Subject: Camera crawler for sewers

Hello,

We build sewer inspection equipment and sell it through dealers, who also service it. We need a steerable, tethered four-wheel crawler with a camera that lifts, rolls and tilts. We expect to sell 150 a year.

On its standard wheels it must work in pipes of 300 to 500 mm bore, with the camera on the pipe's centre line. Small wheels for narrower pipes will follow. They come in sets of six, all driven, and must go on without opening the crawler. With its camera it may be 500 mm long and weigh 13 kg, so that one person can handle it at a manhole.

It drags up to 200 m of our tether, which pulls back with about 50 N at full reach, and should drive at 15 m/min or more. The tether has four 1 mm² cores and a strength member. Our control unit feeds 48 V and 120 W into it, and the full HD picture must come back over the same cores. If the power fails, we must be able to haul the crawler home by the tether.

The camera must roll without end, tilt at least 120° each way, and rise through its full travel within 10 s. Accessories of up to 0.5 kg ride with it, on two M4 screws 20 mm apart. Our hand receivers locate crawlers at 512 Hz.

It must be IP68 to 10 m of water, and warn of a leak before water does damage. Crews lower it on a rope, with jerks up to 250 N, and some will pick it up by the camera. Wheels jam on debris, with up to 6 N m on one side.

Dealers have hand tools only. They must be able to change wheels, and any seal that grit wears out, without opening the crawler, and covers must fit without matching.

Regards

**Design reasoning**

## What the pipe and the tether ask

A round pipe lifts its own centre line away from the axles. On 135 mm wheels with tapered tyres, the centre of a 300 mm pipe lies 59 mm above the axles (√(150² − 86²) − 64). In a 500 mm pipe it is 169 mm (√(250² − 80²) − 67.5). So the camera must start near 59 mm and rise at least 110 mm.

Grip sets a lower limit on weight. At a friction of 0.6, which I assume for wet concrete, 50 N needs 50/0.6 = 83 N, or 8.5 kg. I aim for 11 kg: 108 N × 0.6 = 65 N of pull.

The tether's cores, two each way, have 3.5 ohm. At 120 W and 2.5 A they lose 22 W, and 98 W arrives.

## Two motors in a 62 mm hull

| Drive | Verdict |
|---|---|
| Steered axle | Needs room to swing the wheels; can't turn on the spot |
| A motor across the hull for each wheel | Opposite motors share the 62 mm width, 31 mm each; even half of the 76 mm motor is longer |
| One motor a side, lying lengthwise | Chosen: steers by speed difference |

Two 22 mm motors lie side by side. Two of 32 mm would take 64 mm, more than the whole hull.

The motors run at 9000 rpm and the wheels at 45 rpm, so the ratio is 200:1. A 20:1 gearhead and a 10:1 worm stage give it, and the worm turns the drive through the right angle. The worm has two starts and a lead angle of 14°, so it runs backward and a dead crawler can be hauled home. One start, at 7°, would hold the wheels or nearly so, and the tyres would have to skid.

The price is that nothing holds the crawler on a slope without power; the reel must, and the buyer has yet to be asked whether it can brake. Hauling also makes the motors generate. At driving speed, at most 65 N × 0.32 m/s = 21 W comes in at the tyres, and a 20 ohm resistor takes 37 W at 27.3 V.

## Nine small gears a side

All three axles of a side must turn the same way, so the number of gear steps between them is even.

- Five gears of 55 mm would do it, but their cases would reach 34 mm below the axles and limit the small wheels.
- A toothed belt on 27.5 mm pulleys would see 6 N m / 13.75 mm = 436 N in a jam, too much for one about 7 mm wide, and needs a tensioner.
- Nine gears of 27.5 mm span the 220 mm wheelbase exactly, in a case that reaches only 20 mm below the axles.

With about a fifth lost to friction along the train, the first mesh sees up to 436/0.8 = 545 N in a jam. That is 545/(7 × 1.25 × 0.33) = 189 MPa; quenched and tempered 42CrMo4 yields at 650 or more. Each idler pin carries two such forces, so it is held at both ends, in chassis and cover.

## Stub axles that seals can pass

Each axle runs in a ball bearing in the chassis and a needle bearing in the cover, 19 mm apart. An X-ring keeps gas in. A lip seal outside it keeps water out, and can be changed from outside. The axle ends in a 10 mm hexagon, smaller than its 12 mm seal track, so covers come off over it.

Large wheels sit on bolted spacers. The middle axles carry caps until small wheels are fitted.

## A lift that holds and stays level

A single arm would tip the camera as it rises. Two pairs of parallel 160 mm arms keep it level and swing through 66°, from 7.5° to 73.5°: a rise of 160 × (0.959 − 0.131) = 132 mm. The upper pivots stand 19 mm above the lower ones and 18 mm behind. That keeps the arms 21 mm apart or more all the way; pivots straight above would close to 5 mm at the top.

Here the worm has one start and plain thrust collars. A friction of 0.125 × 6/(6/cos 20° + 5.5) = 0.063 holds the lift without power, and greased bronze has about 0.1 at rest; whether shaking makes it creep has to be tested.

Lifting the crawler by its camera puts 108 N × 0.16 m = 17 N m on the lift. The shaft's 7 mm squares, with their screw holes, see about 130 MPa if both arms share it. The worm wheel is the weak spot: 1130 N on one tooth gives 1130/(9 × 4.71 × 0.125) = 213 MPa, close to what bronze yields at.

| Axis | Needs | Has, rated / peak |
|---|---|---|
| Wheels, each side | 50 N × 67.5 mm / 2 = 1.7 N m | 3 / 6 N m |
| Lift, with 0.5 kg | about 2 kg × 9.81 × 0.16 = 3.1 N m | 4.5 / 7 N m |
| Roll, tilt | seal drag and slight imbalance, to be measured | 0.3 / 0.5 N m |

## A camera that rolls without end

The fork turns on a hollow shaft in two ball bearings, with a slip ring behind it. The head tilts 135° each way between stops. Its six thin leads wind three turns round the trunnion, so tilting bends them and does not twist them. Clutches in both motors give way to a hand.

## Materials and processes

At 150 a year no mould or die is worth its lead time, except the simple one for the tyre. Nearly all the rest comes from bar and plate, shaped for cutters: round-cornered pockets and straight bores.

| Pieces | Material | Process |
|---|---|---|
| Chassis | stainless 304 | milled from solid |
| Gear covers | brass, nickel plated | milled with their axle housings |
| Plates, blocks, arms, carriage, nose, tower | aluminium 6061-T6 | milled; outer ones anodised |
| Axles, lift shaft | stainless 420 | turned, hardened, ground |
| Worms | 16MnCr5 | turned, case hardened, ground |
| Side gears | 42CrMo4 | hobbed |
| Spacers, hubs | aluminium 6061-T6 | turned, anodised |
| Tyres | NBR | moulded on the hubs |
| Fork | stainless 303 | turned and milled |
| Coil dome | PVC | turned; aluminium would weaken the 512 Hz field |
| Guard over the lift's worm wheel | PA12 | printed |

The chassis holds about 0.35 litres of metal. In aluminium it would weigh 1.8 kg less, and the pull would fall to 54 N.

Motors, bearings, seals, worm wheels, slip ring, camera, video encoder and powerline modem are bought.

## Rope, tether and leads

Rope and tether pull on a swinging loop of 8 mm rod at the tail. With 250 N in the middle of its 64 mm span it sees at most 250 × 64/4/50.3 = 80 MPa; 316 yields at about 205. A 6 mm rod would see 182 MPa, with too little margin for a hanging load. The shackle is 10 mm wide inside, to pass over the rod. The lead to the plug hangs slack, so the plug carries no pull.

The modem sends picture and commands over the power cores. A loose lead from hull to carriage is drawn out as the lift rises.

The hull is filled with dry gas. An indicator and a sensor show when it escapes, and humidity sensors watch the camera.

## Assembly and dealer service

Axles, gears and covers go on first, then boards, worm drives and lift, then the deck. The camera is built and leak-tested apart, and hung on the arms. Wheels and tether come last.

Dowels, pins and bearing seats keep to 0.032 mm zones. Some covers still won't fit: a dowel and its hole can lie 0.032 mm apart, and their 0.03 mm of play takes up only 0.015. The drive worms are matched in any case: each needs a shim chosen by gauging, which is a job for a workshop.

## Check against the brief

| Target | Verdict |
|---|---|
| Centred, 300 to 500 mm | Met: 2 mm low at 300; reaches 190 mm above the axles, 169 needed |
| Small wheels, six driven | Met at the axles: six driven ends outside the covers; the wheels follow |
| 500 mm, 13 kg | Met: about 425 mm from shackle pin to tilted head; 11 kg estimated |
| 50 N pull | 65 N at friction 0.6; to be tested on slime |
| 15 m/min | Met: 45 rpm × 0.424 m = 19 m/min |
| 48 V, 120 W, full HD over 200 m | To be tested, power and picture: loads at full torque, with the lift at rest, take 90 W of the 98 W that arrive, so converters must reach 92 % |
| Hauled home dead | To be tested |
| Roll, tilt | Range met: endless, 135°; torque still to be measured |
| Lift in 10 s | Met: 66° at 8°/s = 8.3 s |
| 0.5 kg accessories | Met: 3.1 of 4.5 N m |
| 512 Hz | Coil fitted; range to be tested |
| IP68 at 10 m, leak warning | Sealing to be tested; warning missed below 7 m, where water outweighs the 0.7 bar gas fill and comes in while no gas escapes, so the hull needs a humidity sensor too, which isn't in the model yet |
| 250 N on the rope | Met: the loop sees 80 MPa and yields at about 205 |
| Picked up by the camera | Missed: the worm wheel's teeth come too close to yield; coarser ones are to be tested |
| 6 N m jam | To be tested: the gearheads see 1 N m; the side gears hold, at 189 MPa |
| Dealer service | Met for wheels and axle lip seals; missed for covers, as some won't fit, and for the seals of lift, roll and tilt, which need the hull or the camera opened |

## The lift could drop the crawler

These changes aren't in the model that follows, and all hold up its release: the first because 11 kg could fall on someone in the manhole, the next two because dealers need them, the last because water could reach the boards unnoticed.

- Lift: a worm and wheel of module 2, on 16 and 40 mm, see 850/(9 × 6.28 × 0.125) = 120 MPa. They stand 15 mm taller, and that room has to be worked out.
- Covers: zones and play have to be worked out together, also for the idler pins, whose 0.05 mm takes up only 0.025; more play at the dowels costs the axle bearings their line.
- Lift, roll and tilt: split grit rings, changed from outside, must guard the seals. The gaps there, 1.1 mm at most, have to be widened for them, and their life has to be tested.
- Hull: a humidity sensor on the drive board must warn of water that comes in below 7 m.

design.py (build123d, millimetres) builds the pieces and their assembly, and ends with product, the parts list, where each made piece names the folder of its shop programs. Its other words: bodies: what moves as one, the first standing still; joins: how the copies of a body hold; joints: a tree, each at 0 in the pose drawn; stops: copies that meet at the end of a range; loops: pins that close a linkage; couples: gears, screws, belts and cables; rolls: how it runs on the floor; cables: drawn only; order: each copy with the way it comes from, and how far; show: about six seconds of the product at work; along: threaded on before the wire is fixed; in_place: wound, tied or threaded where it sits; yearly: how many are made in a year; spec: the ratings, loads, sizes and flows of such a product; drives: what moves each axis; tools: tool points with their payload; tolerances: datums, sizes and fits that matter, by piece. Part 1 of 4:

FILE: design.py
"""Tethered four-wheel sewer inspection crawler with a camera lift and a roll-and-tilt head."""
import functools
import math
from collections import namedtuple

from build123d import *


# Hull sizes run from the middle of the rear axle: x right, y forward, z up.
X, Y, Z = Vector(1, 0, 0), Vector(0, 1, 0), Vector(0, 0, 1)
SIDES = (-1, 1)
LEAD = 0.3  # lead-in on seats and shaft ends
PLAY = 0.03  # off the shaft, for a slip fit
TIGHT = 0.04  # on the shaft, for a press fit; shaft and hole are held to IT7
SNUG = 0.02  # off the hole of a bought pin or bush
BOND = 0.025  # room for retaining compound
RING_FIT, JOURNAL_FIT = 0.01, 0.005  # one ring of a bearing is pressed: off the seat of an outer ring (M6), on the seat of an inner ring (k5)
SLIDE, END_PLAY = 0.01, 0.15  # the other ring slides (g6, H7), so that covers and shafts come off by hand; along axles and the lift's worm
DOWEL, DOWEL_HOLE, DOWEL_SLIP, DOWEL_CLOSE = (3, 8), 3 - SNUG, 3.1, 3 + SNUG
PITCH = {1.6: 0.35, 2: 0.4, 2.5: 0.45, 3: 0.5, 4: 0.7, 5: 0.8, 6: 1}
CLEAR = {1.6: 1.8, 2: 2.2, 2.5: 2.9, 3: 3.4, 4: 4.5, 6: 6.6}
SINK = {1.6: 3.3, 2: 4.2, 3: 6.2}  # counterbores
RELIEF_L, RELIEF_DROP = 2, 1.6  # behind a fine thread
GROOVE = {1: (1.4, 0.75), 1.5: (2, 1.15)}  # O-ring cord: width and depth of its groove

# Wheels
WHEEL_D, WHEELBASE, WHEEL_X, TYRE_W = 135, 220, 73, 28
AXLE_Z = WHEEL_D / 2
CROWN, SHOULDER = (3, 7), (58.5, 19)
TREADS, TREAD_W, TREAD_DEPTH, TREAD_RIB, TREAD_END_R = 24, 5.5, 3.5, 5.5, 46
RIM_R, RIM_FLAT, RIM_LIP_R, RIM_LIP_Z, HUB_W = 54, 10, 41, 24, 28.5  # the rim under the rubber
RIM = [(RIM_R, 0), (RIM_R, RIM_FLAT), (RIM_LIP_R, RIM_LIP_Z)]
HUB_RECESS, HUB_WEB, DISH_R = 4, 6, (31, 36)  # outer side
SPACER_D, SPACER_X, SKIRT_D, SKIRT_L, FLANGE_D, FLANGE_T = 30, 43.5, 26, 16, 54, 7
SPACER_L = WHEEL_X + HUB_RECESS - SPACER_X
HUB_BOLTS = [(20 * math.cos(a), 20 * math.sin(a)) for a in map(math.radians, range(45, 360, 90))]
LOCK_WASHER = (6.5, 13.5, 2)

# Chassis
HULL_X, KEEL_R, DECK_Z = 31, 20, 36
MID_Y = WHEELBASE / 2
TUNNEL_X, TUNNEL_Z, TUNNEL_SLOPE, TUNNEL_FLANK = 13.5, -6.5, 7, 30  # its run-out into the keel
TUNNEL = Plane((0, -KEEL_R, TUNNEL_Z), X, Y.rotate(Axis.X, -TUNNEL_SLOPE))
BAY_X, BAY_Y, BAY_R, LEDGE_Z = 23, (-11, 231), 6.5, 10
WELLS = {"lift": (13, BAY_Y[0], 85, -5), "worm": (21, 92.5, 127.5, -17.5), "board": (BAY_X, 133.5, BAY_Y[1], -8), "resistor": (20, 200, 228, -11)}  # half width, from, to, floor
RESISTOR, RESISTOR_TAB, RESISTOR_AT = (16.3, 10.4, 3.2), 3.2, Vector(-8, 216, WELLS["resistor"][3])  # the brake resistor, TO-220, and its screw
HATCH_Y, HATCH_L, SOLE_L, SOLE_T, BOSS_D, BOSS_H = 172, 77, 94, 5, 7, 4
LID_T, SEAL_OFFSET, RIM_SCREW_X = 4, 1.7, 28  # seals and screws of both plates
LID_Z = DECK_Z + LID_T
LID_SCREWS = [(s * RIM_SCREW_X, MID_Y + 50 * k) for s in SIDES for k in (-2.5, -1.5, -0.5, 0.5, 1.5, 2.5)]
SOLE_SCREWS = [(s * RIM_SCREW_X, 28 * k) for s in SIDES for k in (-1.5, -0.5, 0.5, 1.5)]
GAUGE_Y, GAUGE_THREAD = 112, 12  # pressure indicator

# Side gear train: nine equal gears, of which the first, middle and last sit on axles
MODULE, TEETH, BACKLASH, GEAR_W, GEAR_GAP, GEAR_HUB_D, GEAR_HUB_L = 1.25, 22, 0.1, 7, 0.5, 18, 8.5
STEP = MODULE * TEETH
STATIONS = [STEP * k for k in range(9)]
AXLE_YS = STATIONS[::4]
IDLER_YS = [y for y in STATIONS if y not in AXLE_YS]
IDLER_PIN, IDLER_PIN_HOLE_L, IDLER_BUSH_D, IDLER_BUSH_L, IDLER_BOSS_D, IDLER_PLAY = (8, 20), 7, 10, 6, 14, 0.1
TRAIN_POSITION = 0.032  # the zone of a side's dowels, idler pins and bearing seats, in chassis and cover
COVER_DOWEL_HOLE, PIN_ROOM = DOWEL[0] + PLAY, 0.05  # any cover goes on any chassis, and the dowels place it
PIN_SEAT, PIN_BOSS = (IDLER_PIN[0] + PIN_ROOM, 6.3), (13, 3.5)  # each idler pin is pressed into the chassis and carried in a boss of the cover too
COVER_T, CASE_DEPTH, CASE_R, CASE_SEAL_R, CASE_SCREW_R, COVER_EDGE_R, COVER_CORNER_R = 12, 8, 15.5, 17.5, 21.5, 4, 6
CUSP_Z = 16.5
COVER_SCREWS = [(STEP * k, s * CUSP_Z) for k in (-3.5, -2.5, -0.5, 0.5, 2.5, 3.5) for s in SIDES]
COVER_DOWELS = [(s * (WHEELBASE / 2 + CASE_R), CASE_R) for s in SIDES]  # beyond the wheel axles, in reamed holes: they keep an axle's two bearings in line
NOTCH_W, NOTCH_DEPTH = 6.4, 4.5
BEARINGS = {"6901": (12, 24, 6), "719/8": (8, 19, 6), "6802": (15, 24, 5), "6800": (10, 19, 5), "6700": (10, 15, 4)}
AXLE_D, INNER_SEAT_D, INNER_SEAT_L = BEARINGS["6901"]
RACE = 0.8  # how much smaller across an inner ring is in its race
AXLE_X, RELIEF_D, AXLE_HOLE_D = HULL_X - INNER_SEAT_L, 20, 14
AXLE_SEAT_D, TRACK_D, GEAR_BORE = AXLE_D + JOURNAL_FIT, AXLE_D - SLIDE, AXLE_D + PLAY
COLLAR_D, COLLAR_X = 15, (HULL_X + GEAR_HUB_L, HULL_X + GEAR_HUB_L + 1)
Key = namedtuple("Key", "shaft_d width seat hub_r length x")  # DIN 6885
GEAR_KEY, WORM_KEY = Key(AXLE_D, 4, 2.5, 7.8, 8, 35.2), Key(10, 3, 1.8, 6.4, 12, 14)

# Each axle runs in a housing of the cover: thrust washer, needle bearing, an X-ring that keeps the gas in and a lip seal that keeps the water out
THRUST_WASHER, NEEDLES, X_RING, X_RING_GROOVE, AXLE_SEAL = (12.1, 19, 1), (AXLE_D + PLAY, 16, 10), 1.78, (15.1, 2), (12, 19, 4)
HOUSING_D, HOUSING_X, HOUSING_BORE, HOUSING_LAND, WASHER_SEAT_D = 24.6, 59, 12.2, 0.6, 19.5
WASHER_X = COLLAR_X[1] + END_PLAY
NEEDLES_X, X_RING_X = WASHER_X + THRUST_WASHER[2], HOUSING_X - AXLE_SEAL[2] - HOUSING_LAND - X_RING_GROOVE[1] / 2

# The axles end in a short hexagon, which the seals pass untouched; a spacer or a small wheel is bolted on it
STUB_X, STUB_D, STUB_AF, STUB_TAPER_L, STUB_NOSE, AXLE_END_X, AXLE_THREAD_L = 59.4, 11, 10, 1.2, (9.8, 1.2), 68, 10
STUB_SEAT, STUB_PILOT_D, STUB_SOCKET_L = AXLE_END_X - SPACER_X, 10.1, 7.5
AXLE_STEPS = [(AXLE_SEAT_D, COLLAR_X[0]), (COLLAR_D, COLLAR_X[1]), (TRACK_D, STUB_X - STUB_TAPER_L), (STUB_D, AXLE_END_X - STUB_NOSE[1]), (STUB_NOSE[0], AXLE_END_X)]
CAP_D, CAP_END = SPACER_D, 2.5

# Worm stages, with two starts for the wheels and one for the lift; places along a worm run from its middle
WORM_MODULE, WORM_D, WORM_L, WORM_TEETH, WORM_BACKLASH, TIP_ROOM, DRIVE_STARTS, LIFT_STARTS = 1.5, 12, 20, 20, 0.1, 0.3, 2, 1
WORM_PITCH, WORM_TIP_D, WORM_ROOT_D = math.pi * WORM_MODULE, WORM_D + 2 * WORM_MODULE, WORM_D - 2 * (WORM_MODULE + TIP_ROOM)
WORM_CENTRES = (WORM_D + WORM_MODULE * WORM_TEETH) / 2
JOURNAL_D, WORM_SEAT_D, JOURNAL_L = BEARINGS["719/8"]
WORM_SHOULDER_D, WORM_SHOULDER, BEARING_RELIEF_D, PLATE_RELIEF_D = 11, 13, 16, 13
WORM_SHIM = (BEARING_RELIEF_D, 18.9, 0.3)  # picked for each worm from 0.15 to 0.7, in steps of 0.01, to preload its bearings by 0.01
THRUST_COLLAR, WORM_BUSH_D, WORM_BUSH_FLANGE, LIFT_BORE = (14, 2), 10, (14, 1), 16
WORM_BUSH_AT = WORM_L / 2 + THRUST_COLLAR[1]
DRIVE_WORM_END, LIFT_WORM_END, LIFT_FLOOR = WORM_SHOULDER + JOURNAL_L, WORM_BUSH_AT + JOURNAL_L, WORM_BUSH_AT + WORM_BUSH_FLANGE[1]
DRIVE_JOURNAL, LIFT_JOURNAL = JOURNAL_D + JOURNAL_FIT, JOURNAL_D - SLIDE  # k5 in ball bearings, g6 in bushes
WORM_SOCKET_L, WORM_SOCKET_PLAY, WORM_PILOT = 6.4, 0.06, (3, 8)  # the motor's shaft slides in the worm, and takes no thrust
WORM_X, WORM_WHEEL_D, WORM_WHEEL_W, WORM_BORE, DRIVE_HUB, LIFT_HUB = 11.5, 34, 9, WORM_KEY.shaft_d, (18, 13.5), (16, 15.5)
WORM_WHEEL_X, KEY_SCREW_AT, CROSS_PIN, CROSS_PIN_AT = WORM_X - WORM_WHEEL_W / 2, 11.2, (3, 16), 12.2
BLOCK_H, BLOCK_PROUD, WINDOW, WINDOW_FLOOR, TIE_HOLE, TIE_SINK, MOTOR_PLATE_T = 22, 1.5, (11, 30), 6, 3.6, 5, 7
DRIVE_BLOCK_X, DRIVE_BLOCK_REAR, DRIVE_BLOCK_FRONT = 22.5, -26, DRIVE_WORM_END - BLOCK_PROUD
WING_X, LIFT_BLOCK_REAR, LIFT_BLOCK_FRONT = 21, -19, LIFT_WORM_END - BLOCK_PROUD
DRIVE_FEET, DRIVE_DOWELS = [(s * x, y) for x, y in ((19.5, -23), (19.8, 21.8)) for s in SIDES], [(s * 13, -23) for s in SIDES]
LIFT_FEET, LIFT_DOWELS = [(s * 17, y) for s in SIDES for y in (-11, 11)], [(s * 17, 0) for s in SIDES]
DRIVE_TIES, LIFT_TIES = [(0, s * 7) for s in SIDES], [(s * 8, k * 8) for s in SIDES for k in SIDES]
MOTOR_D, MOTOR_PILOT_D, MOTOR_SCREW_R, MOTOR_SHAFT, MOTOR_FLAT = 22, 10, 8, (4, 11.5), 1.5
DRIVE_MOTOR_L, LIFT_MOTOR_L, MOTOR_SCREW_SINK = 76, 45, 4

# Lift
LIFT_Y, LIFT_Z, ARM_L, FOLDED, LIFT_RANGE = 14, 27.5, 160, 7.5, 66  # length and range
UPPER_OFFSET = Vector(0, -18, 19)
ARM_T, LOWER_ARM, UPPER_ARM, ARM_BUSH_D, SQUARE = 5, (14, 12), (12, 9), 8, 7  # each arm's eyes and depth, its bushes and the shaft
BUSH_D, BUSH_L, BUSH_FLANGE = 12, HULL_X - BAY_X, (14, 1)
LOWER_ARM_X, LIFT_SEAL_X = HULL_X + BUSH_FLANGE[1] + 0.1, 27
LIFT_SHAFT_X = LOWER_ARM_X + ARM_T - 0.2
LIFT_WORM = Vector(0, LIFT_Y, LIFT_Z - WORM_CENTRES)
DRIVE_WORM = Vector(0, MID_Y, WORM_CENTRES)
ARM = Vector(0, math.cos(math.radians(FOLDED)), math.sin(math.radians(FOLDED))) * ARM_L
LOWER_PIVOT = Vector(0, LIFT_Y, LIFT_Z)
UPPER_PIVOT = LOWER_PIVOT + UPPER_OFFSET
PIVOT_D, PIVOT_L, PIVOT_HEAD, PIVOT_THREAD, PIVOT_TAP_L = 6, 6, (10, 2), (5, 6), 7.5
SEAL_RAMP, SEAL_FITTING = 0.9, 7  # the lead-in of the bushes for the shaft's O-rings; how far the shaft is pushed through to take the left one
GUARD_X, GUARD_R, GUARD_WALL, GUARD_GAP = WINDOW[0] / 2, WORM_WHEEL_D / 2 + 1, 1.2, 0.6  # inside the guard over the worm wheel
GUARD_SCREWS, GUARD_FOOT = [(s * 12.5, -15.5) for s in SIDES], (6, 2)
LIFT_STOP, LIFT_STOP_REACH = (4, 12), 22  # pins in the carriage, on which the upper arms end their swing

# Tail
TAIL_X, TAIL_Y, TAIL_Z, TAIL_KNEE_Z, TAIL_TOP_X, TAIL_CORNER_R, TAIL_EDGE_R = 27.5, -40, -6, 26, 22, 4, 1.5
TAIL_SCREWS, TAIL_SCREW_SINK, TAIL_DOWELS, TAIL_WIRE_D = [(s * x, z) for s in SIDES for x, z in ((22.4, 22), (13, 2.5))], 6, [(s * 15, 31) for s in SIDES], 6
DOME_Z, DOME_R, DOME_RING, DOME_LAND_D, DOME_THREAD, DOME_SPIGOT_L = 20.5, 16.5, (38, 3), 28, 20, 12
COIL_D, COIL_L, COIL_FRONT = 14, 14, 14.5  # the coil stands clear of the metal
LOOP_ROD, LOOP_L, LOOP_R, LOOP_PIVOT, LOOP_RANGE = 8, 47, 13, Vector(0, -29, 6), 60
LOOP_FLAT, LOOP_END, LOOP_EYE, LOOP_SCREW_L = (0.5 * LOOP_ROD, 1.57 * LOOP_ROD, 16), 5.5, 6.2, 5
STOP_PIN, STOP_PIN_IN, STOP_REACH = (4, 10), 7.2, 7
LOOP_X = TAIL_X + (LOOP_SCREW_L - LOOP_FLAT[0] + LOOP_ROD) / 2
SHACKLE_AT, SHACKLE_LEAN, SHACKLE_WIRE, SHACKLE_W, SHACKLE_EYE_D, SHACKLE_PIN_Z = 19, 36, 5, 10, 10, 17
SHACKLE_R, SHACKLE_Y = (SHACKLE_W + SHACKLE_WIRE) / 2, SHACKLE_W / 2 + SHACKLE_WIRE
SHACKLE_Z = SHACKLE_R - (LOOP_ROD + SHACKLE_WIRE) / 2 / math.cos(math.radians(SHACKLE_LEAN))
LINK_WIRE, LINK_R, LINK_L = 3.5, 4.5, 14  # the tether's eye
LINK_Z = SHACKLE_PIN_Z + LINK_R - (SHACKLE_WIRE + LINK_WIRE) / 2
GRIP_D, GRIP_SPAN = 20, (25, 68)  # even turns of tape
GRIP_EXIT = 30  # where the lead to the plug comes out between the lowest turns
WRAP_D, WRAP_L, WRAP_AT, WRAP_WAY = 13, 42, Vector(61, -108, 81), Vector(-2, -48, 14)  # tape that binds tether and rope above the grip

# Tower
TOWER_X, TOWER_Y, SHOULDER_Z, SOCKET_Z, HUMP_R, TOWER_CORNER_R = 23, (-12, 52), 53.5, 52, 10.5, 4
DUCT_X, DUCT_Y, DUCT_Z, TOWER_SEAL_IN = 6, (-3, 45), 58, 2.2
GUARD_ROOM_X, GUARD_ROOM_Z, LID_OPENING_Y = 7.5, 48, (-6, DUCT_Y[1])
SERVICE_AT, SERVICE_R, SERVICE_QUARTERS = (15, 29, DECK_Z - 1.3), 6.4, 11  # the coils of the tower's leads beside the guard
TOWER_SCREWS = [(s * 12, y) for s in SIDES for y in (2.5, 42)]
VALVES, VALVE_BORE, VALVE_THREAD, VALVE_HEX, VALVE_STEM, VALVE_CAP = [(s * 17, 10) for s in SIDES], 2.5, 6, (9, 1.5), (8, 6), (12, 12)
CAP_VENT_D = 1.5  # lets the relief valve blow
SOCKET_THREAD, GLAND_THREAD = 12, 10
NUT_D, NUT_L, PLUG_KNEE, BOOT_L, PLUG_LEAN = 21, 11, 22, 17, 27
UPPER_ARM_X = TOWER_X + 0.5

# Camera carriage, from the middle of its rear face
LUG = Vector(0, 26, -13)
CARRIAGE = LOWER_PIVOT + ARM - LUG
BARREL_D, BARREL_BORE, CARRIAGE_L, CRADLE_L, CRADLE_R, BARREL_FLOOR, LUG_D = 42, 36, 100, 34, 8, 14, 14
LUG_X, BARREL_R, SPIGOT_D = LOWER_ARM_X - 0.5, BARREL_D / 2 - 0.2, BARREL_BORE - 2 * PLAY
ROLL_DROP, TEST_PORT_Y, BARREL_SPOT, SMALL_GLAND, MOUNT_HOLES = 4, 56, (10, 0.8), 5, [(s * 10, 7) for s in SIDES]
MOUTH_D, MOUTH_L = 37.5, 9  # wider than the nose's O-ring, which so passes the screw holes untouched
PIGTAIL_ROOM, LEAD_SOCKET_L, LEAD_PLUG_L = (20, 8), 8, 24

# Nose, from the roll axis at the barrel's mouth
NOSE = CARRIAGE + Vector(0, CARRIAGE_L, -ROLL_DROP)
NOSE_T, SPIGOT_L, GEAR_ROOM, NOSE_SEAL_Y, NOSE_SCREW_Y, NOSE_BORE, NOSE_CORNER_R = 10, 29, 7, -13, -6, 16.5, 10
SPIGOT_STEP = (MOUTH_D - 2 * PLAY, LEAD - MOUTH_L)
FRONT_SEAT, FRONT_RELIEF_D, ROLL_SEAL, EAR_BLEND = (-1, 4), 21, (17, 26, 5), 4.5
POSTS, POST_L, DISC_T, DISC_D = [(s * 12, 11.5) for s in SIDES], 45, 2.4, 35.6
DISC_DOWEL, DISC_DOWELS, DISC_DOWEL_IN = (2.5, 6), [(s * 13.5, -1) for s in SIDES], 3.8
SLIP_D, SLIP_L, SLIP_FLANGE_T, SLIP_SCREW_X, SLIP_ROTOR_D, WIRE_BORE = 12.5, 20, 1.6, 9, 5.2, 5.5
SHAFT_VENT_D, SHAFT_VENT_Z, NOSE_VENT, DISC_VENT_Z = 2, -25, (4, 11.5, 7.5), -9  # the air way from the fork to the barrel, past slip ring and rear bearing
LAMPS, LAMP_D, LAMP_BACK, LAMP_THREAD, LAMP_NECK_L = [(s * 48, -20) for s in SIDES], 22, 22, 18, 6.5  # outside the fork's sweep, and below its cheeks
LAMP_BAR_W, LAMP_BAR_Z, LAMP_WAY, LAMP_WAY_D = 14, -4, Vector(13.6, NOSE_T / 2, 8), 3  # each lamp's lead enters the nose from the side, and runs back through the spigot
LAMP_BORE, LAMP_SEAT, LAMP_ROOM, LAMP_GLASS, LAMP_MODULE_L = 13, -5.8, (9, -19), (16.6, 2), 12
LAMP_END = LAMP_NECK_L - 0.1  # only the O-ring presses on the glass

# Camera gears, fork and head
FINE_MODULE, FINE_TEETH, PINION_TEETH, FINE_BACKLASH, FINE_W, FINE_BOSS, HEX_AF = 0.8, 24, 14, 0.08, 3, (11.5, 0.3), 9
PINION_REACH, IDLER_REACH = FINE_MODULE * (FINE_TEETH + PINION_TEETH) / 2, FINE_MODULE * FINE_TEETH
TILT_REACH = PINION_REACH + IDLER_REACH
CLIP_D, CLIP_T, CLIP_GROOVE, CLIP_LAND = 8, 1, 1.1, 1.9  # DIN 6799
CLIP_AT = FINE_W + FINE_BOSS[1] + 0.05
HEX_L = CLIP_AT + CLIP_GROOVE + CLIP_LAND
MICRO, MICRO_SHAFT, MICRO_FLAT, MICRO_PILOT_D, MICRO_SCREW_R, MICRO_SCREW_SINK = (12, 10, 32), (3, 9), 1, 4, 4.5, 1.8
FORK_GAP, FORK_D, FORK_L, FORK_X, FORK_LIP, FORK_MOTOR_Z, SLOT, SLOT_R = 1, 56, 25.4, 20, 2, 16.5, (15, 20), 3.5
FORK = NOSE + Y * (NOSE_T + FORK_GAP)
FORK_SHAFT = [y - NOSE_T - FORK_GAP for y in (GEAR_ROOM - SPIGOT_L, FRONT_SEAT[0] - 2, FRONT_SEAT[1])]
TILT_Z, SLOT_Z = FORK_MOTOR_Z + TILT_REACH, FORK_MOTOR_Z - 2
HEAD, WIRE_BORE_END = FORK + Y * TILT_Z, SLOT_Z - 4
CHEEK_R, CHEEK_T, CHEEK_FLOOR, CHEEK_RECESS, CHEEK_ROOM, CHEEK_COVER_T, CHEEK_SCREW_R = 19, 14, 7.5, 3.5, (11, -45), 2, 15.7
CHEEK_BOLTS = [(SLOT_Z - TILT_Z, s * CHEEK_SCREW_R) for s in SIDES]
CHEEK_SCREWS = [(CHEEK_SCREW_R * math.cos(math.radians(60)), s * CHEEK_SCREW_R * math.sin(math.radians(60))) for s in SIDES]
CHEEK_DOWELS = [(SLOT_Z - TILT_Z + 7, s * CHEEK_SCREW_R) for s in SIDES]
CHEEK_WIRE_AT, CHEEK_WIRE_SLOT, TILT_PIN, FINE_SEAL_OFFSET, RING_RELIEF_D = -41, (15, 4.5), (4, 10), 1.5, 13.5  # the slot passes the plugs
TRUNNION_D, TRUNNION_FLANGE, TRUNNION_SEAT_L, TRUNNION_SEALS = 10, (14, 0.4), 6, (1.7, -1.8)  # O-rings in the cheek and in the head
CORE_D, CORE_PITCH = 0.5, 0.6  # the head's six leads: finely stranded AWG 32 in FEP
GROMMET = (3 * CORE_D, WIRE_BORE, 3)  # grips them in the hollow trunnion, so that their solder joints lie still
DRUM, DRUM_SLOT, SPIRAL_R, SPIRAL_TURNS = (8, CHEEK_T - 0.5), (4.5, CHEEK_FLOOR + 0.5), (8, 4.5), 3  # they wind round the trunnion's end like a clock spring, so the tilt bends them and does not twist them
TILT_RANGE, TILT_STOP_R, TILT_STOP_IN, TILT_TRACK = 135, 11.5, 5.4, (3.4, 2.5)
HEAD_R, HEAD_X, HEAD_FACE, HEAD_BORE, HEAD_FLOOR, HEAD_POCKET = 25, 19.5, 17, 26, -9, (15, -19)
BEZEL_THREAD, BEZEL_BORE, BEZEL_TOP, BEZEL_SLOT, GLASS, GLASS_Z, WINDOW_SEAL_D, LENS_D, CAMERA_SCREW_R, LED_POST_L = 34, 27, 19, (3, 1.5), (32.6, 3), 9.5, 28, 12, 10, 12
HOOD_D, HOOD_Z, HOOD_FLANGE, HOOD_LEDGE, LENS_GLASS, GLUE_LINE = 14, 6.6, (16, 1), (10.4, 0.9), (12, 3), 0.05
HOOD_TOP = GLASS_Z + GLASS[1] + HOOD_FLANGE[1]
LENS_GLASS_Z = HOOD_TOP - LENS_GLASS[1]

# Boards and plugs
BOARD_T, BOARD_R, STACK_H = 1.6, 5, 12
BOARD_HOLES = [(s * 17, k * 31) for s in SIDES for k in SIDES]
POWER_BOARD, DRIVE_BOARD, CAMERA_BOARD_D, LED_BOARD = (42, 72), (44, -36.5, 57), 34, (25.5, 12.4)
LED_WIRES = [(-9.5, s * 1.5) for s in SIDES]
POWER_Z = BOSS_H - KEEL_R
DRIVE_Z = POWER_Z + BOARD_T + STACK_H
MODEM, MODEM_Y, ENCODER_POST_L, MODEM_POST_L, MODULE_PLUG = (42, 30), 56, 8, 6, (8, 6, 4)
ENCODER_Z = LEDGE_Z + ENCODER_POST_L
MODEM_Z = ENCODER_Z + BOARD_T + MODEM_POST_L
ENCODER_PLUGS, MODEM_PLUGS = {"video": (10.5, -1), "patch": (10.5, 1)}, {"tether": (-10.5, -1), "link": (-10.5, 1), "patch": (2, 1)}  # x, and the edge that each looks out of
MODEM_HOLES = [(s * 18, k * 11) for s in SIDES for k in SIDES]
PLUGS = {"XH6": (17.4, 5.8, 9.8), "XH4": (12.4, 5.8, 9.8), "PH4": (9.9, 4.5, 8), "PH2": (5.9, 4.5, 8), "GH8": (13.3, 4.2, 7.3), "GH6": (10.8, 4.2, 7.3), "SH12": (14, 2.9, 6.3), "SH7": (9, 2.9, 6.3), "SH6": (8, 2.9, 6.3), "SH2": (4, 2.9, 6.3)}
DRIVE_PLUGS = {"left": (-12.2, 45.2), "coil": (0, 45.2), "right": (12.2, 45.2), "link": (-12.5, 52.2), "lift": (1, 52.2), "camera": (13.5, 52.2)}
RESISTOR_PLUG = (10, 32.3)
CAMERA_PLUGS = {"lead": (0, -10.5), "roll": (0, 11.5), "slip": (0, -ROLL_DROP), "left": (-12, -2), "right": (12, -2)}
CLAMP_X, CLAMP, CLAMP_GROOVE = 11.8, (4, 19.6, 2), (6, 0.4)  # squeezes the head's leads on the fork board by 0.1
CLAMP_HOLES = [(CLAMP_X, y) for y in (0.5, 7.3)]
FORK_BOARD, FORK_BOARD_AT, FORK_BOARD_HOLES, BOARD_WASHER = (29, 20.6), -23, [(-2.5, -7.3), *CLAMP_HOLES], (2.2, 5, 0.3)
FORK_PLUGS = {"rotor": (-11.2, -2.3, -90), "tilt": (-1, 5.4, -90), "head": (3.7, -4.9, 90)}  # place and turn
HEAD_PLUG_PITCH = 1  # the head's plug has a seventh, empty way, so that it can't change places with the tilt motor's
STACK_AT, STACK = (0, -31), (12.7, 5.1)
CAMERA_BOARD_Y = -SPIGOT_L - DISC_T - POST_L


def facing(point, way, x_dir=None):
    """A place with its z along way."""
    return Location(Plane(Vector(point), x_dir or (X if abs(way.X) < 0.5 else Y), way))


def stepped(start, *steps):
    """Half section of a stepped shaft or bore along Z; each step is (diameter, where it ends)."""
    ends = [start, *(z for _, z in steps)]
    corners = [(d / 2, z) for k, (d, _) in enumerate(steps) for z in ends[k:k + 2]]
    with BuildSketch(Plane.XZ) as section:
        Polygon((0, start), *corners, (0, ends[-1]), align=None)
    return section.sketch


def rims(builder, *rings):
    """The round edges about Z with these (diameter, height)."""
    circles = builder.edges().filter_by(GeomType.CIRCLE)
    return [e for e in circles for d, z in rings if abs(2 * e.radius - d) < 1e-4 and (e.arc_center - Z * z).length < 1e-4]


def holes(points, way, d, depth, lead=0):
    with Locations(*[facing(p, way) for p in points]):
        Hole(d / 2, depth)
        if lead:
            Cone(d / 2, d / 2 + lead, lead, align=(Align.CENTER, Align.CENTER, Align.MAX), mode=Mode.SUBTRACT)


def tapped(points, way, size, depth, pitch=None):
    """Blind threads; the tap drill goes two pitches deeper."""
    pitch = pitch or PITCH[size]
    with Locations(*[facing(p, way) for p in points]):
        CounterBoreHole((size - pitch) / 2, size / 2, depth, depth + 2 * pitch)


def rounded(half_width, y0, y1, radius, grow=0):
    with BuildSketch() as outline:
        with Locations((0, (y0 + y1) / 2)):
            RectangleRounded(2 * (half_width + grow), y1 - y0 + 2 * grow, radius + grow)
    return outline.sketch


def groove(outline, plane, cord):
    """An O-ring groove along outline(0), sunk into the face that plane lies on."""
    width, depth = GROOVE[cord]
    extrude(plane * outline(width / 2).cut(outline(-width / 2)), depth, dir=-plane.z_dir, mode=Mode.SUBTRACT)


def ring_groove(d, z, cord, plane=Plane.XZ):
    """Half section of an O-ring groove round a shaft of diameter d."""
    width, depth = GROOVE[cord]
    with BuildSketch(plane) as section:
        with Locations((d / 2, z)):
            Rectangle(2 * depth, width)
    return section.sketch


def gear_outline(module, teeth, backlash, turn=0):
    """Involute teeth of 20 degrees, the first one at the angle turn."""
    pitch_r, pressure = module * teeth / 2, math.radians(20)
    base_r, tip_r, root_r = pitch_r * math.cos(pressure), pitch_r + module, pitch_r - 1.25 * module
    involute = lambda a: math.tan(a) - a
    half = lambda r: (math.pi / 2 - backlash / module) / teeth + involute(pressure) - involute(math.acos(min(base_r / r, 1)))
    spot = lambda r, k, side: Vector(r, 0).rotate(Axis.Z, turn + 360 * k / teeth + side * math.degrees(half(r)))
    with BuildSketch() as outline:
        with BuildLine():
            for k in range(teeth):
                for side in SIDES:
                    Line(spot(root_r, k, side), spot(base_r, k, side))
                    ThreePointArc(*[spot(r, k, side) for r in (base_r, pitch_r + module / 10, tip_r)])
                ThreePointArc(*[spot(tip_r, k, side) for side in (-1, 0, 1)])
                ThreePointArc(spot(root_r, k, 1), spot(root_r, k + 0.5, 0), spot(root_r, k + 1, -1))
        make_face()
    return outline.sketch


def bay_seal(grow):
    return rounded(BAY_X, *BAY_Y, BAY_R, SEAL_OFFSET + grow)


def hatch_seal(grow):
    return rounded(BAY_X, -HATCH_L / 2, HATCH_L / 2, BAY_R, SEAL_OFFSET + grow)


def tower_seal(grow):
    return rounded(TOWER_X - TOWER_SEAL_IN, TOWER_Y[0] + TOWER_SEAL_IN, TOWER_Y[1] - TOWER_SEAL_IN, TOWER_CORNER_R, grow)


def train_outline(radius):
    """The outline round the nine side gears, which dips between them to pass the screws."""
    with BuildSketch() as outline:
        with GridLocations(STEP, 0, len(STATIONS), 1):
            Circle(radius)
        fillet([v for v in outline.vertices() if abs(v.Y) > 1], CASE_SCREW_R - radius)
    return outline.sketch


def case_seal(grow):
    return train_outline(CASE_SEAL_R + grow)


def slot_seal(grow):
    return rounded(SLOT[0] / 2, -SLOT[1] / 2, SLOT[1] / 2, SLOT_R, FINE_SEAL_OFFSET + grow)


def cheek_outline(radius, rear, corner):
    with BuildSketch() as outline:
        with BuildLine():
            Polyline((0, radius), (rear, radius), (rear, -radius), (0, -radius))
            ThreePointArc((0, -radius), (radius, 0), (0, radius))
        make_face()
        fillet(outline.vertices().group_by(Axis.X)[0], corner)
    return outline.sketch


def cheek_seal(grow):
    out = FINE_SEAL_OFFSET + grow
    return cheek_outline(CHEEK_ROOM[0] + out, CHEEK_ROOM[1] - out, SLOT_R + out)


def disc_outline(d):
    with BuildSketch() as outline:
        Circle(d / 2)
    return outline.sketch


def window_seal(grow):
    return disc_outline(WINDOW_SEAL_D + 1.5 + 2 * grow)


def dome_seal(grow):
    return disc_outline(DOME_THREAD + 4.5 + 2 * grow)


def tail_seal(grow):
    return disc_outline(TAIL_WIRE_D + 5.5 + 2 * grow)


def stop_pins(x):
    """The pins on which the tail loop rests, and against which it ends its swing."""
    reach = LOOP_FLAT[1] / 2 + STOP_PIN[0] / 2
    return [LOOP_PIVOT + X * x + Vector(0, -STOP_REACH, k * reach).rotate(Axis.X, -turn) for k, turn in ((-1, 0), (1, LOOP_RANGE))]


def chassis_profile():
    with BuildSketch(Plane.YZ) as profile:
        with Locations((MID_Y, 0)):
            SlotCenterToCenter(WHEELBASE, 2 * KEEL_R)
            Rectangle(WHEELBASE + 2 * KEEL_R, DECK_Z, align=(Align.CENTER, Align.MIN))
    return profile.sketch


@functools.cache
def make_chassis():
    with BuildPart() as chassis:
        extrude(chassis_profile(), HULL_X, both=True)
        with BuildSketch(TUNNEL):  # tunnel between the gear cases
            flare = TUNNEL_X + KEEL_R * math.tan(math.radians(TUNNEL_FLANK))
            Polygon((-TUNNEL_X, 0), (TUNNEL_X, 0), (flare, KEEL_R), (-flare, KEEL_R), align=None)
        extrude(amount=WHEELBASE, both=True, mode=Mode.SUBTRACT)
        extrude(Pos(Z=LEDGE_Z) * rounded(BAY_X, *BAY_Y, BAY_R), DECK_Z, mode=Mode.SUBTRACT)
        for half, y0, y1, floor in WELLS.values():
            extrude(Pos(Z=floor) * rounded(half, y0, y1, BAY_R), DECK_Z, mode=Mode.SUBTRACT)
        extrude(Pos(0, HATCH_Y, -KEEL_R) * hatch_seal(-SEAL_OFFSET), KEEL_R, mode=Mode.SUBTRACT)
        for s in SIDES:
            side = lambda points: [(s * HULL_X, y, z) for y, z in points]
            holes(side((y, 0) for y in AXLE_YS), X * s, INNER_SEAT_D + SLIDE, INNER_SEAT_L, LEAD)
            holes(side((y, 0) for y in AXLE_YS), X * s, RELIEF_D, INNER_SEAT_L + 0.5)
            holes(side([(MID_Y, 0)]), X * s, AXLE_HOLE_D, HULL_X - WELLS["worm"][0] + 1)
            holes(side((y, 0) for y in IDLER_YS), X * s, IDLER_PIN[0] - SNUG, IDLER_PIN_HOLE_L, LEAD)
            holes(side([(LIFT_Y, LIFT_Z)]), X * s, BUSH_D, BUSH_L + 1, LEAD)
            holes(side((MID_Y + y, z) for y, z in COVER_DOWELS), X * s, DOWEL_HOLE, 5, LEAD)
            tapped(side((MID_Y + y, z) for y, z in COVER_SCREWS), X * s, 3, 5.3)
        tapped([(x, y, DECK_Z) for x, y in LID_SCREWS], Z, 3, 7)
        tapped([(x, HATCH_Y + y, -KEEL_R) for x, y in SOLE_SCREWS], -Z, 3, 6)
        tapped([(x, MID_Y + y, LEDGE_Z) for x, y in DRIVE_FEET], Z, 3, 9)
        tapped([(x, LIFT_WORM.Y + y, LEDGE_Z) for x, y in LIFT_FEET] + [(x, MODEM_Y + y, LEDGE_Z) for x, y in MODEM_HOLES], Z, 3, 6)
        holes([(x, MID_Y + y, LEDGE_Z) for x, y in DRIVE_DOWELS] + [(x, LIFT_WORM.Y + y, LEDGE_Z) for x, y in LIFT_DOWELS], Z, DOWEL_HOLE, 5.5, LEAD)
        tapped([RESISTOR_AT], Z, 3, 5.7)
        tapped([(x, -KEEL_R, z) for x, z in TAIL_SCREWS], -Y, 3, 6.8)
        holes([(x, -KEEL_R, z) for x, z in TAIL_DOWELS], -Y, DOWEL_HOLE, 5, LEAD)
        holes([(0, -KEEL_R, DOME_Z)], -Y, TAIL_WIRE_D, KEEL_R)
    return chassis.part


def tail_section():
    with BuildSketch(Plane.XZ) as section:
        right = [(TAIL_X, TAIL_Z), (TAIL_X, TAIL_KNEE_Z), (TAIL_TOP_X, LID_Z)]
        Polygon(*right, *[(-x, z) for x, z in reversed(right)], align=None)
        fillet(section.vertices().filter_by(lambda v: v.Y > 0), TAIL_CORNER_R)
        fillet(section.vertices().group_by(Axis.Y)[0], TAIL_EDGE_R + 0.5)
    return section.sketch


def make_tail_block():
    """Carries the locating coil's dome and the loop for tether and rope."""
    with BuildPart() as block:
        extrude(Pos(Y=TAIL_Y) * tail_section(), -KEEL_R - TAIL_Y, dir=Y)
        fillet(block.edges().group_by(Axis.Y)[0], TAIL_EDGE_R)
        tapped([(0, TAIL_Y, DOME_Z)], -Y, DOME_THREAD, DOME_SPIGOT_L + 1.5, 1)
        holes([(0, TAIL_Y, DOME_Z)], -Y, TAIL_WIRE_D, -TAIL_Y)
        groove(dome_seal, Plane((0, TAIL_Y, DOME_Z), X, -Y), 1.5)
        groove(tail_seal, Plane((0, -KEEL_R, DOME_Z), X, Y), 1.5)
        with Locations(*[facing((x, TAIL_Y, z), -Y) for x, z in TAIL_SCREWS]):
            CounterBoreHole(CLEAR[3] / 2, SINK[3] / 2, TAIL_SCREW_SINK, -TAIL_Y)
        holes([(x, -KEEL_R, z) for x, z in TAIL_DOWELS], Y, DOWEL_SLIP, 4.5, LEAD)
        for s in SIDES:
            tapped([LOOP_PIVOT + X * s * TAIL_X], X * s, PIVOT_THREAD[0], PIVOT_TAP_L)
            holes(stop_pins(s * TAIL_X), X * s, STOP_PIN[0] - SNUG, STOP_PIN_IN + 0.6, LEAD)
    return block.part


def lid_outline():
    return rounded(HULL_X, -KEEL_R, WHEELBASE + KEEL_R, 3)


def duct_outline(half_width=DUCT_X, ends=DUCT_Y):
    return rounded(half_width, *ends, 4.5)


def make_top_plate():
    with BuildPart() as plate:
        extrude(lid_outline(), LID_T)
        chamfer(plate.edges().group_by(Axis.Z)[-1], LEAD)
        extrude(duct_outline(GUARD_ROOM_X, LID_OPENING_Y), LID_T, mode=Mode.SUBTRACT)
        chamfer(plate.faces().sort_by(Axis.Z)[0].inner_wires()[0].edges(), LEAD)  # the tower's leads pass this edge
        groove(bay_seal, Plane((0, 0, 0), -X, -Z), 1.5)
        for points, d in ((LID_SCREWS, CLEAR[3]), (TOWER_SCREWS, CLEAR[4]), (VALVES, VALVE_BORE), ([(0, GAUGE_Y)], GAUGE_THREAD)):
            holes([(x, y, LID_T) for x, y in points], Z, d, LID_T)
    return plate.part


def sole_outline():
    return rounded(HULL_X, -SOLE_L / 2, SOLE_L / 2, 3)


def make_bottom_plate():
    with BuildPart() as plate:
        extrude(sole_outline(), -SOLE_T)
        groove(hatch_seal, Plane.XY, 1.5)
        with Locations(*BOARD_HOLES):
            Cylinder(BOSS_D / 2, BOSS_H, align=(Align.CENTER, Align.CENTER, Align.MIN))
        tapped([(x, y, BOSS_H) for x, y in BOARD_HOLES], Z, 3, 5.3)
        holes([(x, y, -SOLE_T) for x, y in SOLE_SCREWS], -Z, CLEAR[3], SOLE_T)
    return plate.part


def cover_outline():
    with BuildSketch() as outline:
        SlotCenterToCenter(WHEELBASE, 2 * KEEL_R)
        Rectangle(WHEELBASE + 2 * KEEL_R, KEEL_R, align=(Align.CENTER, Align.MIN))  # the upper corners take the dowels
        fillet(outline.vertices().group_by(Axis.Y)[-1].filter_by(lambda v: abs(v.X) > WHEELBASE / 2 + 1), COVER_CORNER_R)
    return outline.sketch


def notch_outlines():
    """Open notches for the screw heads."""
    with BuildSketch() as notches:
        with Locations(*[(x, y + math.copysign(NOTCH_W / 2, y)) for x, y in COVER_SCREWS]):
            SlotCenterToCenter(NOTCH_W, NOTCH_W, rotation=90)
    return notches.sketch


def housing_outlines():
    with BuildSketch() as housings:
        with GridLocations(WHEELBASE / 2, 0, len(AXLE_YS), 1):
            Circle(HOUSING_D / 2)
    return housings.sketch


def boss_outlines():
    with BuildSketch() as bosses:
        with Locations(*[(y - MID_Y, 0) for y in IDLER_YS]):
            Circle(PIN_BOSS[0] / 2)
    return bosses.sketch


@functools.cache
def make_gear_cover():
    """In one piece with the housings of its three axles and the bosses of its six idler pins."""
    axles = lambda x: [(y - MID_Y, 0, x - HULL_X) for y in AXLE_YS]
    groove_d, groove_w = X_RING_GROOVE
    with BuildPart() as cover:
        extrude(cover_outline(), COVER_T)
        fillet(cover.edges().group_by(Axis.Z)[-1], COVER_EDGE_R)
        extrude(housing_outlines(), HOUSING_X - HULL_X)
        extrude(boss_outlines(), COVER_T + PIN_BOSS[1])
        extrude(train_outline(CASE_R), CASE_DEPTH, mode=Mode.SUBTRACT)
        groove(case_seal, Plane((0, 0, 0), X, -Z), 1.5)
        holes(axles(HULL_X), -Z, WASHER_SEAT_D, NEEDLES_X - HULL_X)
        holes(axles(NEEDLES_X), -Z, NEEDLES[1] - RING_FIT, X_RING_X - groove_w / 2 - HOUSING_LAND - NEEDLES_X, LEAD)
        holes(axles(HOUSING_X), Z, HOUSING_BORE, HOUSING_X - NEEDLES_X)
        holes(axles(HOUSING_X), Z, AXLE_SEAL[1], AXLE_SEAL[2], LEAD)
        with Locations(*axles(X_RING_X)):
            Cylinder(groove_d / 2, groove_w, mode=Mode.SUBTRACT)
        extrude(Pos(Z=COVER_T) * notch_outlines(), -NOTCH_DEPTH, mode=Mode.SUBTRACT)
        holes([(x, y, 0) for x, y in COVER_SCREWS], -Z, CLEAR[3], COVER_T)
        holes([(x, y, 0) for x, y in COVER_DOWELS], -Z, COVER_DOWEL_HOLE, 4.5, LEAD)
        holes([(y - MID_Y, 0, CASE_DEPTH) for y in IDLER_YS], -Z, *PIN_SEAT, LEAD)
    return cover.part


def key_seat(key, under=SNUG):
    with BuildSketch(Plane((key.shaft_d / 2 - key.seat, 0, key.x), Z, X)) as seat:
        SlotOverall(key.length, key.width - under)
    return seat.sketch


def stub_outline(af):
    with BuildSketch() as outline:
        RegularPolygon(af / 2, 6, major_radius=False)
    return outline.sketch


def axle_end(builder):
    """The taper that leads the seals on, the gear's key seat, the hexagon and the wheel bolt's thread."""
    with Locations(Z * STUB_X):
        Cone(TRACK_D / 2, STUB_D / 2, STUB_TAPER_L, align=(Align.CENTER, Align.CENTER, Align.MAX))
    chamfer(rims(builder, (STUB_NOSE[0], AXLE_END_X), (STUB_D, AXLE_END_X - STUB_NOSE[1])), LEAD)
    extrude(key_seat(GEAR_KEY), GEAR_KEY.width, mode=Mode.SUBTRACT)
    extrude(Pos(Z=STUB_X) * disc_outline(COLLAR_D).cut(stub_outline(STUB_AF - PLAY)), AXLE_END_X - STUB_X, mode=Mode.SUBTRACT)
    tapped([Z * AXLE_END_X], Z, 6, AXLE_THREAD_L)


def make_wheel_axle():
    """Its z runs with the hull's x. The track of needles and seals is hardened and ground; at 54 HRC the needles bear 3.7 kN, and carry 0.1."""
    with BuildPart() as axle:
        revolve(stepped(AXLE_X, *AXLE_STEPS))
        chamfer(rims(axle, (AXLE_SEAT_D, AXLE_X)), 0.5)
        axle_end(axle)
    return axle.part


def make_middle_axle():
    """Carries the worm wheel inside the hull, and outside the middle wheel of the small sets"""
    shoulder = WORM_WHEEL_X + DRIVE_HUB[1]
    with BuildPart() as axle:
        revolve(stepped(WORM_WHEEL_X, (WORM_BORE - PLAY, shoulder), *AXLE_STEPS))
        chamfer(rims(axle, (WORM_BORE - PLAY, WORM_WHEEL_X), (AXLE_SEAT_D, shoulder)), LEAD)
        axle_end(axle)
        extrude(key_seat(WORM_KEY), WORM_KEY.width, mode=Mode.SUBTRACT)
    return axle.part


def keyway(key, length):
    Box(key.hub_r, key.width, length, align=(Align.MIN, Align.CENTER, Align.MIN), mode=Mode.SUBTRACT)


def make_axle_gear():
    with BuildPart() as gear:
        extrude(Pos(Z=GEAR_GAP) * gear_outline(MODULE, TEETH, BACKLASH), GEAR_W)
        revolve(stepped(0, (GEAR_HUB_D, GEAR_HUB_L)))
        revolve(stepped(0, (GEAR_BORE, GEAR_HUB_L)), mode=Mode.SUBTRACT)
        chamfer(rims(gear, (GEAR_BORE, 0), (GEAR_BORE, GEAR_HUB_L)), LEAD)
        keyway(GEAR_KEY, GEAR_HUB_L)
    return gear.part


def make_idler_gear():
    """Its bosses run between the chassis, at z = 0, and the cover."""
    ends = (IDLER_PLAY, CASE_DEPTH - IDLER_PLAY)
    with BuildPart() as gear:
        extrude(Pos(Z=GEAR_GAP) * gear_outline(MODULE, TEETH, BACKLASH), GEAR_W)
        revolve(stepped(ends[0], (IDLER_BOSS_D, ends[1])))
        revolve(stepped(0, (IDLER_BUSH_D - SNUG, CASE_DEPTH)), mode=Mode.SUBTRACT)
        chamfer(rims(gear, *[(IDLER_BUSH_D - SNUG, z) for z in ends]), LEAD)
    return gear.part


def spacer_blank():
    with BuildPart() as blank:
        revolve(stepped(0, (SPACER_D, SPACER_L - FLANGE_T), (FLANGE_D - PLAY, SPACER_L)))
        revolve(stepped(0, (SKIRT_D, SKIRT_L), (STUB_PILOT_D, STUB_SEAT), (CLEAR[6], SPACER_L)), mode=Mode.SUBTRACT)
        fillet(rims(blank, (SPACER_D, SPACER_L - FLANGE_T)), 2)
        chamfer(rims(blank, (SPACER_D, 0), (FLANGE_D - PLAY, SPACER_L - FLANGE_T), (FLANGE_D - PLAY, SPACER_L)), 0.5)
        chamfer(rims(blank, (STUB_PILOT_D, SKIRT_L)), 0.8)
    return blank.part


def make_spacer():
    """Lengthens a stub axle for the large wheel; its skirt runs round the cover's housing."""
    with BuildPart() as spacer:
        add(spacer_blank())
        extrude(Pos(Z=SKIRT_L) * stub_outline(STUB_AF), STUB_SOCKET_L, mode=Mode.SUBTRACT)
        holes([(x, y, SPACER_L) for x, y in HUB_BOLTS], Z, 4, FLANGE_T)
    return spacer.part


def make_hub():
    web = HUB_RECESS + HUB_WEB
    with BuildPart() as hub:
        with BuildSketch(Plane.XZ):
            Polygon((0, HUB_RECESS), (FLANGE_D / 2, HUB_RECESS), (FLANGE_D / 2, 0), *RIM, (RIM_LIP_R, HUB_W), (DISH_R[1], HUB_W), (DISH_R[0], web), (0, web), align=None)
        revolve()
        fillet(rims(hub, (2 * DISH_R[0], web)), 3)
        chamfer(rims(hub, (FLANGE_D, 0)), 0.5)
        holes([(0, 0, web)], Z, CLEAR[6], HUB_WEB)
        holes([(x, y, web) for x, y in HUB_BOLTS], Z, CLEAR[4], HUB_WEB)
    return hub.part


@functools.cache
def make_tyre():
    with BuildPart() as tyre:
        with BuildSketch(Plane.XZ) as section:
            with BuildLine():
                Polyline((AXLE_Z, CROWN[1]), (AXLE_Z, 0), *RIM, (RIM_LIP_R, TYRE_W))
                ThreePointArc((RIM_LIP_R, TYRE_W), SHOULDER, (AXLE_Z, CROWN[1]))
            make_face()
            fillet(section.vertices().sort_by_distance((AXLE_Z, 0))[0], CROWN[0])
        revolve()
        with BuildSketch(Plane.XZ) as cut:  # one cross groove; the rib on the inner side stays whole
            with BuildLine():
                start, end = (AXLE_Z - TREAD_DEPTH, TREAD_RIB), (TREAD_END_R, TYRE_W - 5.5)
                ThreePointArc(start, (SHOULDER[0] - 2.5, SHOULDER[1] - 2.5), end)
                Polyline(end, (TREAD_END_R, HUB_W), (AXLE_Z + 1, HUB_W), (AXLE_Z + 1, TREAD_RIB), start)
            make_face()
        tread = extrude(cut.sketch, TREAD_W / 2, both=True, mode=Mode.PRIVATE)
        with Locations(*[Rot(Z=360 * (k + 0.5) / TREADS) for k in range(TREADS)]):
            add(tread, mode=Mode.SUBTRACT)
    return tyre.part


def make_axle_cap():
    """Guards the middle axle while the large wheels are on"""
    end = STUB_SEAT + CAP_END
    with BuildPart() as cap:
        revolve(stepped(0, (CAP_D, end)))
        revolve(stepped(0, (SKIRT_D, SKIRT_L), (STUB_D + 0.1, STUB_SEAT), (CLEAR[6], end)), mode=Mode.SUBTRACT)
        fillet(rims(cap, (CAP_D, end)), 6)
        chamfer(rims(cap, (STUB_D + 0.1, SKIRT_L)), 0.5)
    return cap.part


def d_bore(d, flat, play):
    with BuildSketch() as bore:
        Circle((d + play) / 2)
        split(bisect_by=Plane.YZ.offset(flat + play / 2), keep=Keep.BOTTOM)
    return bore.sketch


def worm_socket():
    return d_bore(MOTOR_SHAFT[0], MOTOR_FLAT, WORM_SOCKET_PLAY)

def worm_blank(journal, shoulder, end):
    with BuildPart() as blank:
        Cylinder(WORM_TIP_D / 2, WORM_L)
        chamfer(blank.edges().filter_by(GeomType.CIRCLE), WORM_MODULE)
        Cylinder(WORM_SHOULDER_D / 2, 2 * shoulder)
        Cylinder(journal / 2, 2 * end)
        chamfer(rims(blank, *[(journal, s * end) for s in SIDES]), LEAD)
        holes([Z * end], Z, *WORM_PILOT, 0.8)
    return blank.part


def worm_gap(r):
    """Half the width of the thread's groove at this radius."""
    return WORM_PITCH / 4 + (r - WORM_D / 2) * math.tan(math.radians(20))


def worm(starts, journal, shoulder, end):
    """The thread runs out through both shoulders."""
    lead = starts * WORM_PITCH
    turns = math.ceil((shoulder + WORM_PITCH / 2) / lead)
    with BuildPart() as shaft:
        add(worm_blank(journal, shoulder, end))
        with BuildLine() as turn:
            Helix(lead, lead, WORM_D / 2)
        with BuildSketch(Plane.XZ) as section:
            root, out = WORM_ROOT_D / 2, WORM_TIP_D / 2 + 0.2
            Polygon(*[(r, s * worm_gap(r)) for r, s in ((root, -1), (out, -1), (out, 1), (root, 1))], align=None)
        one_turn = sweep(section.sketch, turn.line, is_frenet=True, mode=Mode.PRIVATE)
        for start in range(starts):
            for k in range(-turns, turns):
                add(Pos(Z=k * lead) * Rot(Z=360 * start / starts) * one_turn, mode=Mode.SUBTRACT)
        extrude(Pos(Z=end) * worm_socket(), -WORM_SOCKET_L, mode=Mode.SUBTRACT)
    return shaft.part


@functools.cache
def make_worm():
    return worm(DRIVE_STARTS, DRIVE_JOURNAL, WORM_SHOULDER, DRIVE_WORM_END)


@functools.cache
def make_lift_worm():
    return worm(LIFT_STARTS, LIFT_JOURNAL, WORM_L / 2, LIFT_WORM_END)


def make_thrust_collar():
    """Pressed on the lift's worm; it runs on the flange of a bush."""
    bore, width = LIFT_JOURNAL - TIGHT, THRUST_COLLAR[1]
    with BuildPart() as collar:
        revolve(stepped(0, THRUST_COLLAR))
        revolve(stepped(0, (bore, width)), mode=Mode.SUBTRACT)
        chamfer(rims(collar, (bore, 0)), LEAD)
    return collar.part


def window_outline():
    return rounded(WINDOW[0] / 2, -WINDOW[1] / 2, WINDOW[1] / 2, 2.8)


def make_drive_block():
    """Carries both worms. With its motor plate it shuts the chassis' worm well, which is packed with grease."""
    length, mouths = DRIVE_BLOCK_FRONT - DRIVE_BLOCK_REAR, [(s * WORM_X, DRIVE_BLOCK_FRONT, 0) for s in SIDES]
    with BuildPart() as block:
        with Locations(Y * DRIVE_BLOCK_REAR):
            Box(2 * DRIVE_BLOCK_X, length, BLOCK_H, align=(Align.CENTER, Align.MIN, Align.CENTER))
        holes(mouths, Y, WORM_SEAT_D + SLIDE, DRIVE_BLOCK_FRONT + DRIVE_WORM_END, LEAD)
        holes(mouths, Y, BEARING_RELIEF_D, DRIVE_BLOCK_FRONT + DRIVE_WORM_END + 0.5)
        for s in SIDES:
            extrude(Pos(s * WORM_X, 0, -WINDOW_FLOOR) * window_outline(), -BLOCK_H, mode=Mode.SUBTRACT)
        with Locations(*[facing((x, DRIVE_BLOCK_REAR, z), -Y) for x, z in DRIVE_TIES]):
            CounterBoreHole(TIE_HOLE / 2, SINK[3] / 2, TIE_SINK, length)
        holes([(x, y, BLOCK_H / 2) for x, y in DRIVE_FEET[:2]], Z, CLEAR[3], BLOCK_H)
        holes([(x, y, -BLOCK_H / 2) for x, y in DRIVE_DOWELS], -Z, DOWEL_SLIP, 4, LEAD)
    return block.part


def lift_block_section():
    with BuildSketch(Plane.XZ) as section:
        Rectangle(BLOCK_H, BLOCK_H)
        with Locations((0, LEDGE_Z - LIFT_WORM.Z)):
            Rectangle(2 * WING_X, BLOCK_H / 2 - LEDGE_Z + LIFT_WORM.Z, align=(Align.CENTER, Align.MIN))
    return section.sketch


def make_lift_block():
    length = LIFT_BLOCK_FRONT - LIFT_BLOCK_REAR
    with BuildPart() as block:
        extrude(Pos(Y=LIFT_BLOCK_REAR) * lift_block_section(), length, dir=Y)
        holes([Y * LIFT_BLOCK_FRONT], Y, LIFT_BORE, LIFT_BLOCK_FRONT + LIFT_FLOOR, LEAD)
        holes([Y * -LIFT_FLOOR], Y, WORM_BUSH_D - SNUG, -LIFT_FLOOR - LIFT_BLOCK_REAR)
        extrude(Pos(Z=WINDOW_FLOOR) * window_outline(), BLOCK_H, mode=Mode.SUBTRACT)
        holes([(x, LIFT_BLOCK_FRONT, z) for x, z in LIFT_TIES], Y, TIE_HOLE, length)
        holes([(x, y, BLOCK_H / 2) for x, y in LIFT_FEET], Z, CLEAR[3], BLOCK_H / 2)
        holes([(x, y, BLOCK_H / 2) for x, y in LIFT_DOWELS], Z, DOWEL_SLIP, BLOCK_H / 2)
        tapped([(x, y, BLOCK_H / 2) for x, y in GUARD_SCREWS], Z, 2.5, 4.7)
    return block.part


def arch_outline(radius):
    """Round over the lift shaft, and straight down to the top of the lift block."""
    with BuildSketch(Plane.YZ) as outline:
        with BuildLine():
            foot = BLOCK_H / 2 - WORM_CENTRES
            Polyline((-radius, 0), (-radius, foot), (radius, foot), (radius, 0))
            ThreePointArc((radius, 0), (0, radius), (-radius, 0))
        make_face()
    return outline.sketch


def make_wheel_guard():
    """Keeps the leads off the lift's worm wheel, and its grease off the boards."""
    foot, (x, y) = BLOCK_H / 2 - WORM_CENTRES, GUARD_SCREWS[1]
    with BuildPart() as guard:
        extrude(arch_outline(GUARD_R + GUARD_WALL), GUARD_X + GUARD_WALL, both=True)
        with BuildSketch(Plane((0, y, foot))):
            SlotCenterToCenter(2 * x, GUARD_FOOT[0])
        extrude(amount=GUARD_FOOT[1])
        extrude(arch_outline(GUARD_R), GUARD_X, both=True, mode=Mode.SUBTRACT)
        for s, d in zip(SIDES, (WORM_BORE, LIFT_HUB[0])):  # slots for the shaft and the wheel's hub
            extrude(arch_outline(d / 2 + GUARD_GAP), 2 * GUARD_X, dir=X * s, mode=Mode.SUBTRACT)
        holes([(x, y, foot) for x, y in GUARD_SCREWS], -Z, CLEAR[2.5], GUARD_FOOT[1])
    return guard.part


def motor_screws(xs, ties, face=0):
    """The holes of a motor plate for the gearheads' screws, sunk from its face, and for the tie screws."""
    screws = [(x, s * MOTOR_SCREW_R, face) for x in xs for s in SIDES]
    holes(screws, -Z, SINK[2], MOTOR_SCREW_SINK - face)
    holes(screws, -Z, CLEAR[2], MOTOR_PLATE_T - face)
    holes([(x, y, 0) for x, y in ties], -Z, 3, MOTOR_PLATE_T)


def make_drive_motor_plate():
    """Centres on the worms' bearings and takes their thrust, through the shims, on one side, and takes the gearheads' pilots on the other."""
    xs, seat = [s * WORM_X for s in SIDES], BLOCK_PROUD + WORM_SHIM[2]
    with BuildPart() as plate:
        Box(2 * DRIVE_BLOCK_X, BLOCK_H, MOTOR_PLATE_T, align=(Align.CENTER, Align.CENTER, Align.MIN))
        for d, depth, lead in ((WORM_SEAT_D + SLIDE, seat, LEAD), (PLATE_RELIEF_D, seat + 0.35, 0), (MOTOR_PILOT_D, MOTOR_PLATE_T, 0)):
            holes([(x, 0, 0) for x in xs], -Z, d, depth, lead)
        motor_screws(xs, DRIVE_TIES)
        holes([(x, BLOCK_H / 2, y - DRIVE_BLOCK_FRONT) for x, y in DRIVE_FEET[2:]], Y, CLEAR[3], BLOCK_H)
    return plate.part


def make_lift_motor_plate():
    """Its spigot centres in the block; one bore takes the worm's bush and the gearhead's pilot."""
    face = LIFT_FLOOR + END_PLAY - LIFT_BLOCK_FRONT
    with BuildPart() as plate:
        Box(BLOCK_H, BLOCK_H, MOTOR_PLATE_T, align=(Align.CENTER, Align.CENTER, Align.MIN))
        revolve(stepped(face, (LIFT_BORE - PLAY, 0)))
        holes([Z * face], -Z, WORM_BUSH_D - SNUG, MOTOR_PLATE_T - face, LEAD)
        motor_screws([0], LIFT_TIES, face)
    return plate.part


def lift_shaft_blank():
    d = WORM_BORE - PLAY
    with BuildPart() as blank:
        revolve(stepped(-LIFT_SHAFT_X, (d, LIFT_SHAFT_X)))
        chamfer(rims(blank, *[(d, s * LIFT_SHAFT_X) for s in SIDES]), 1)
    return blank.part
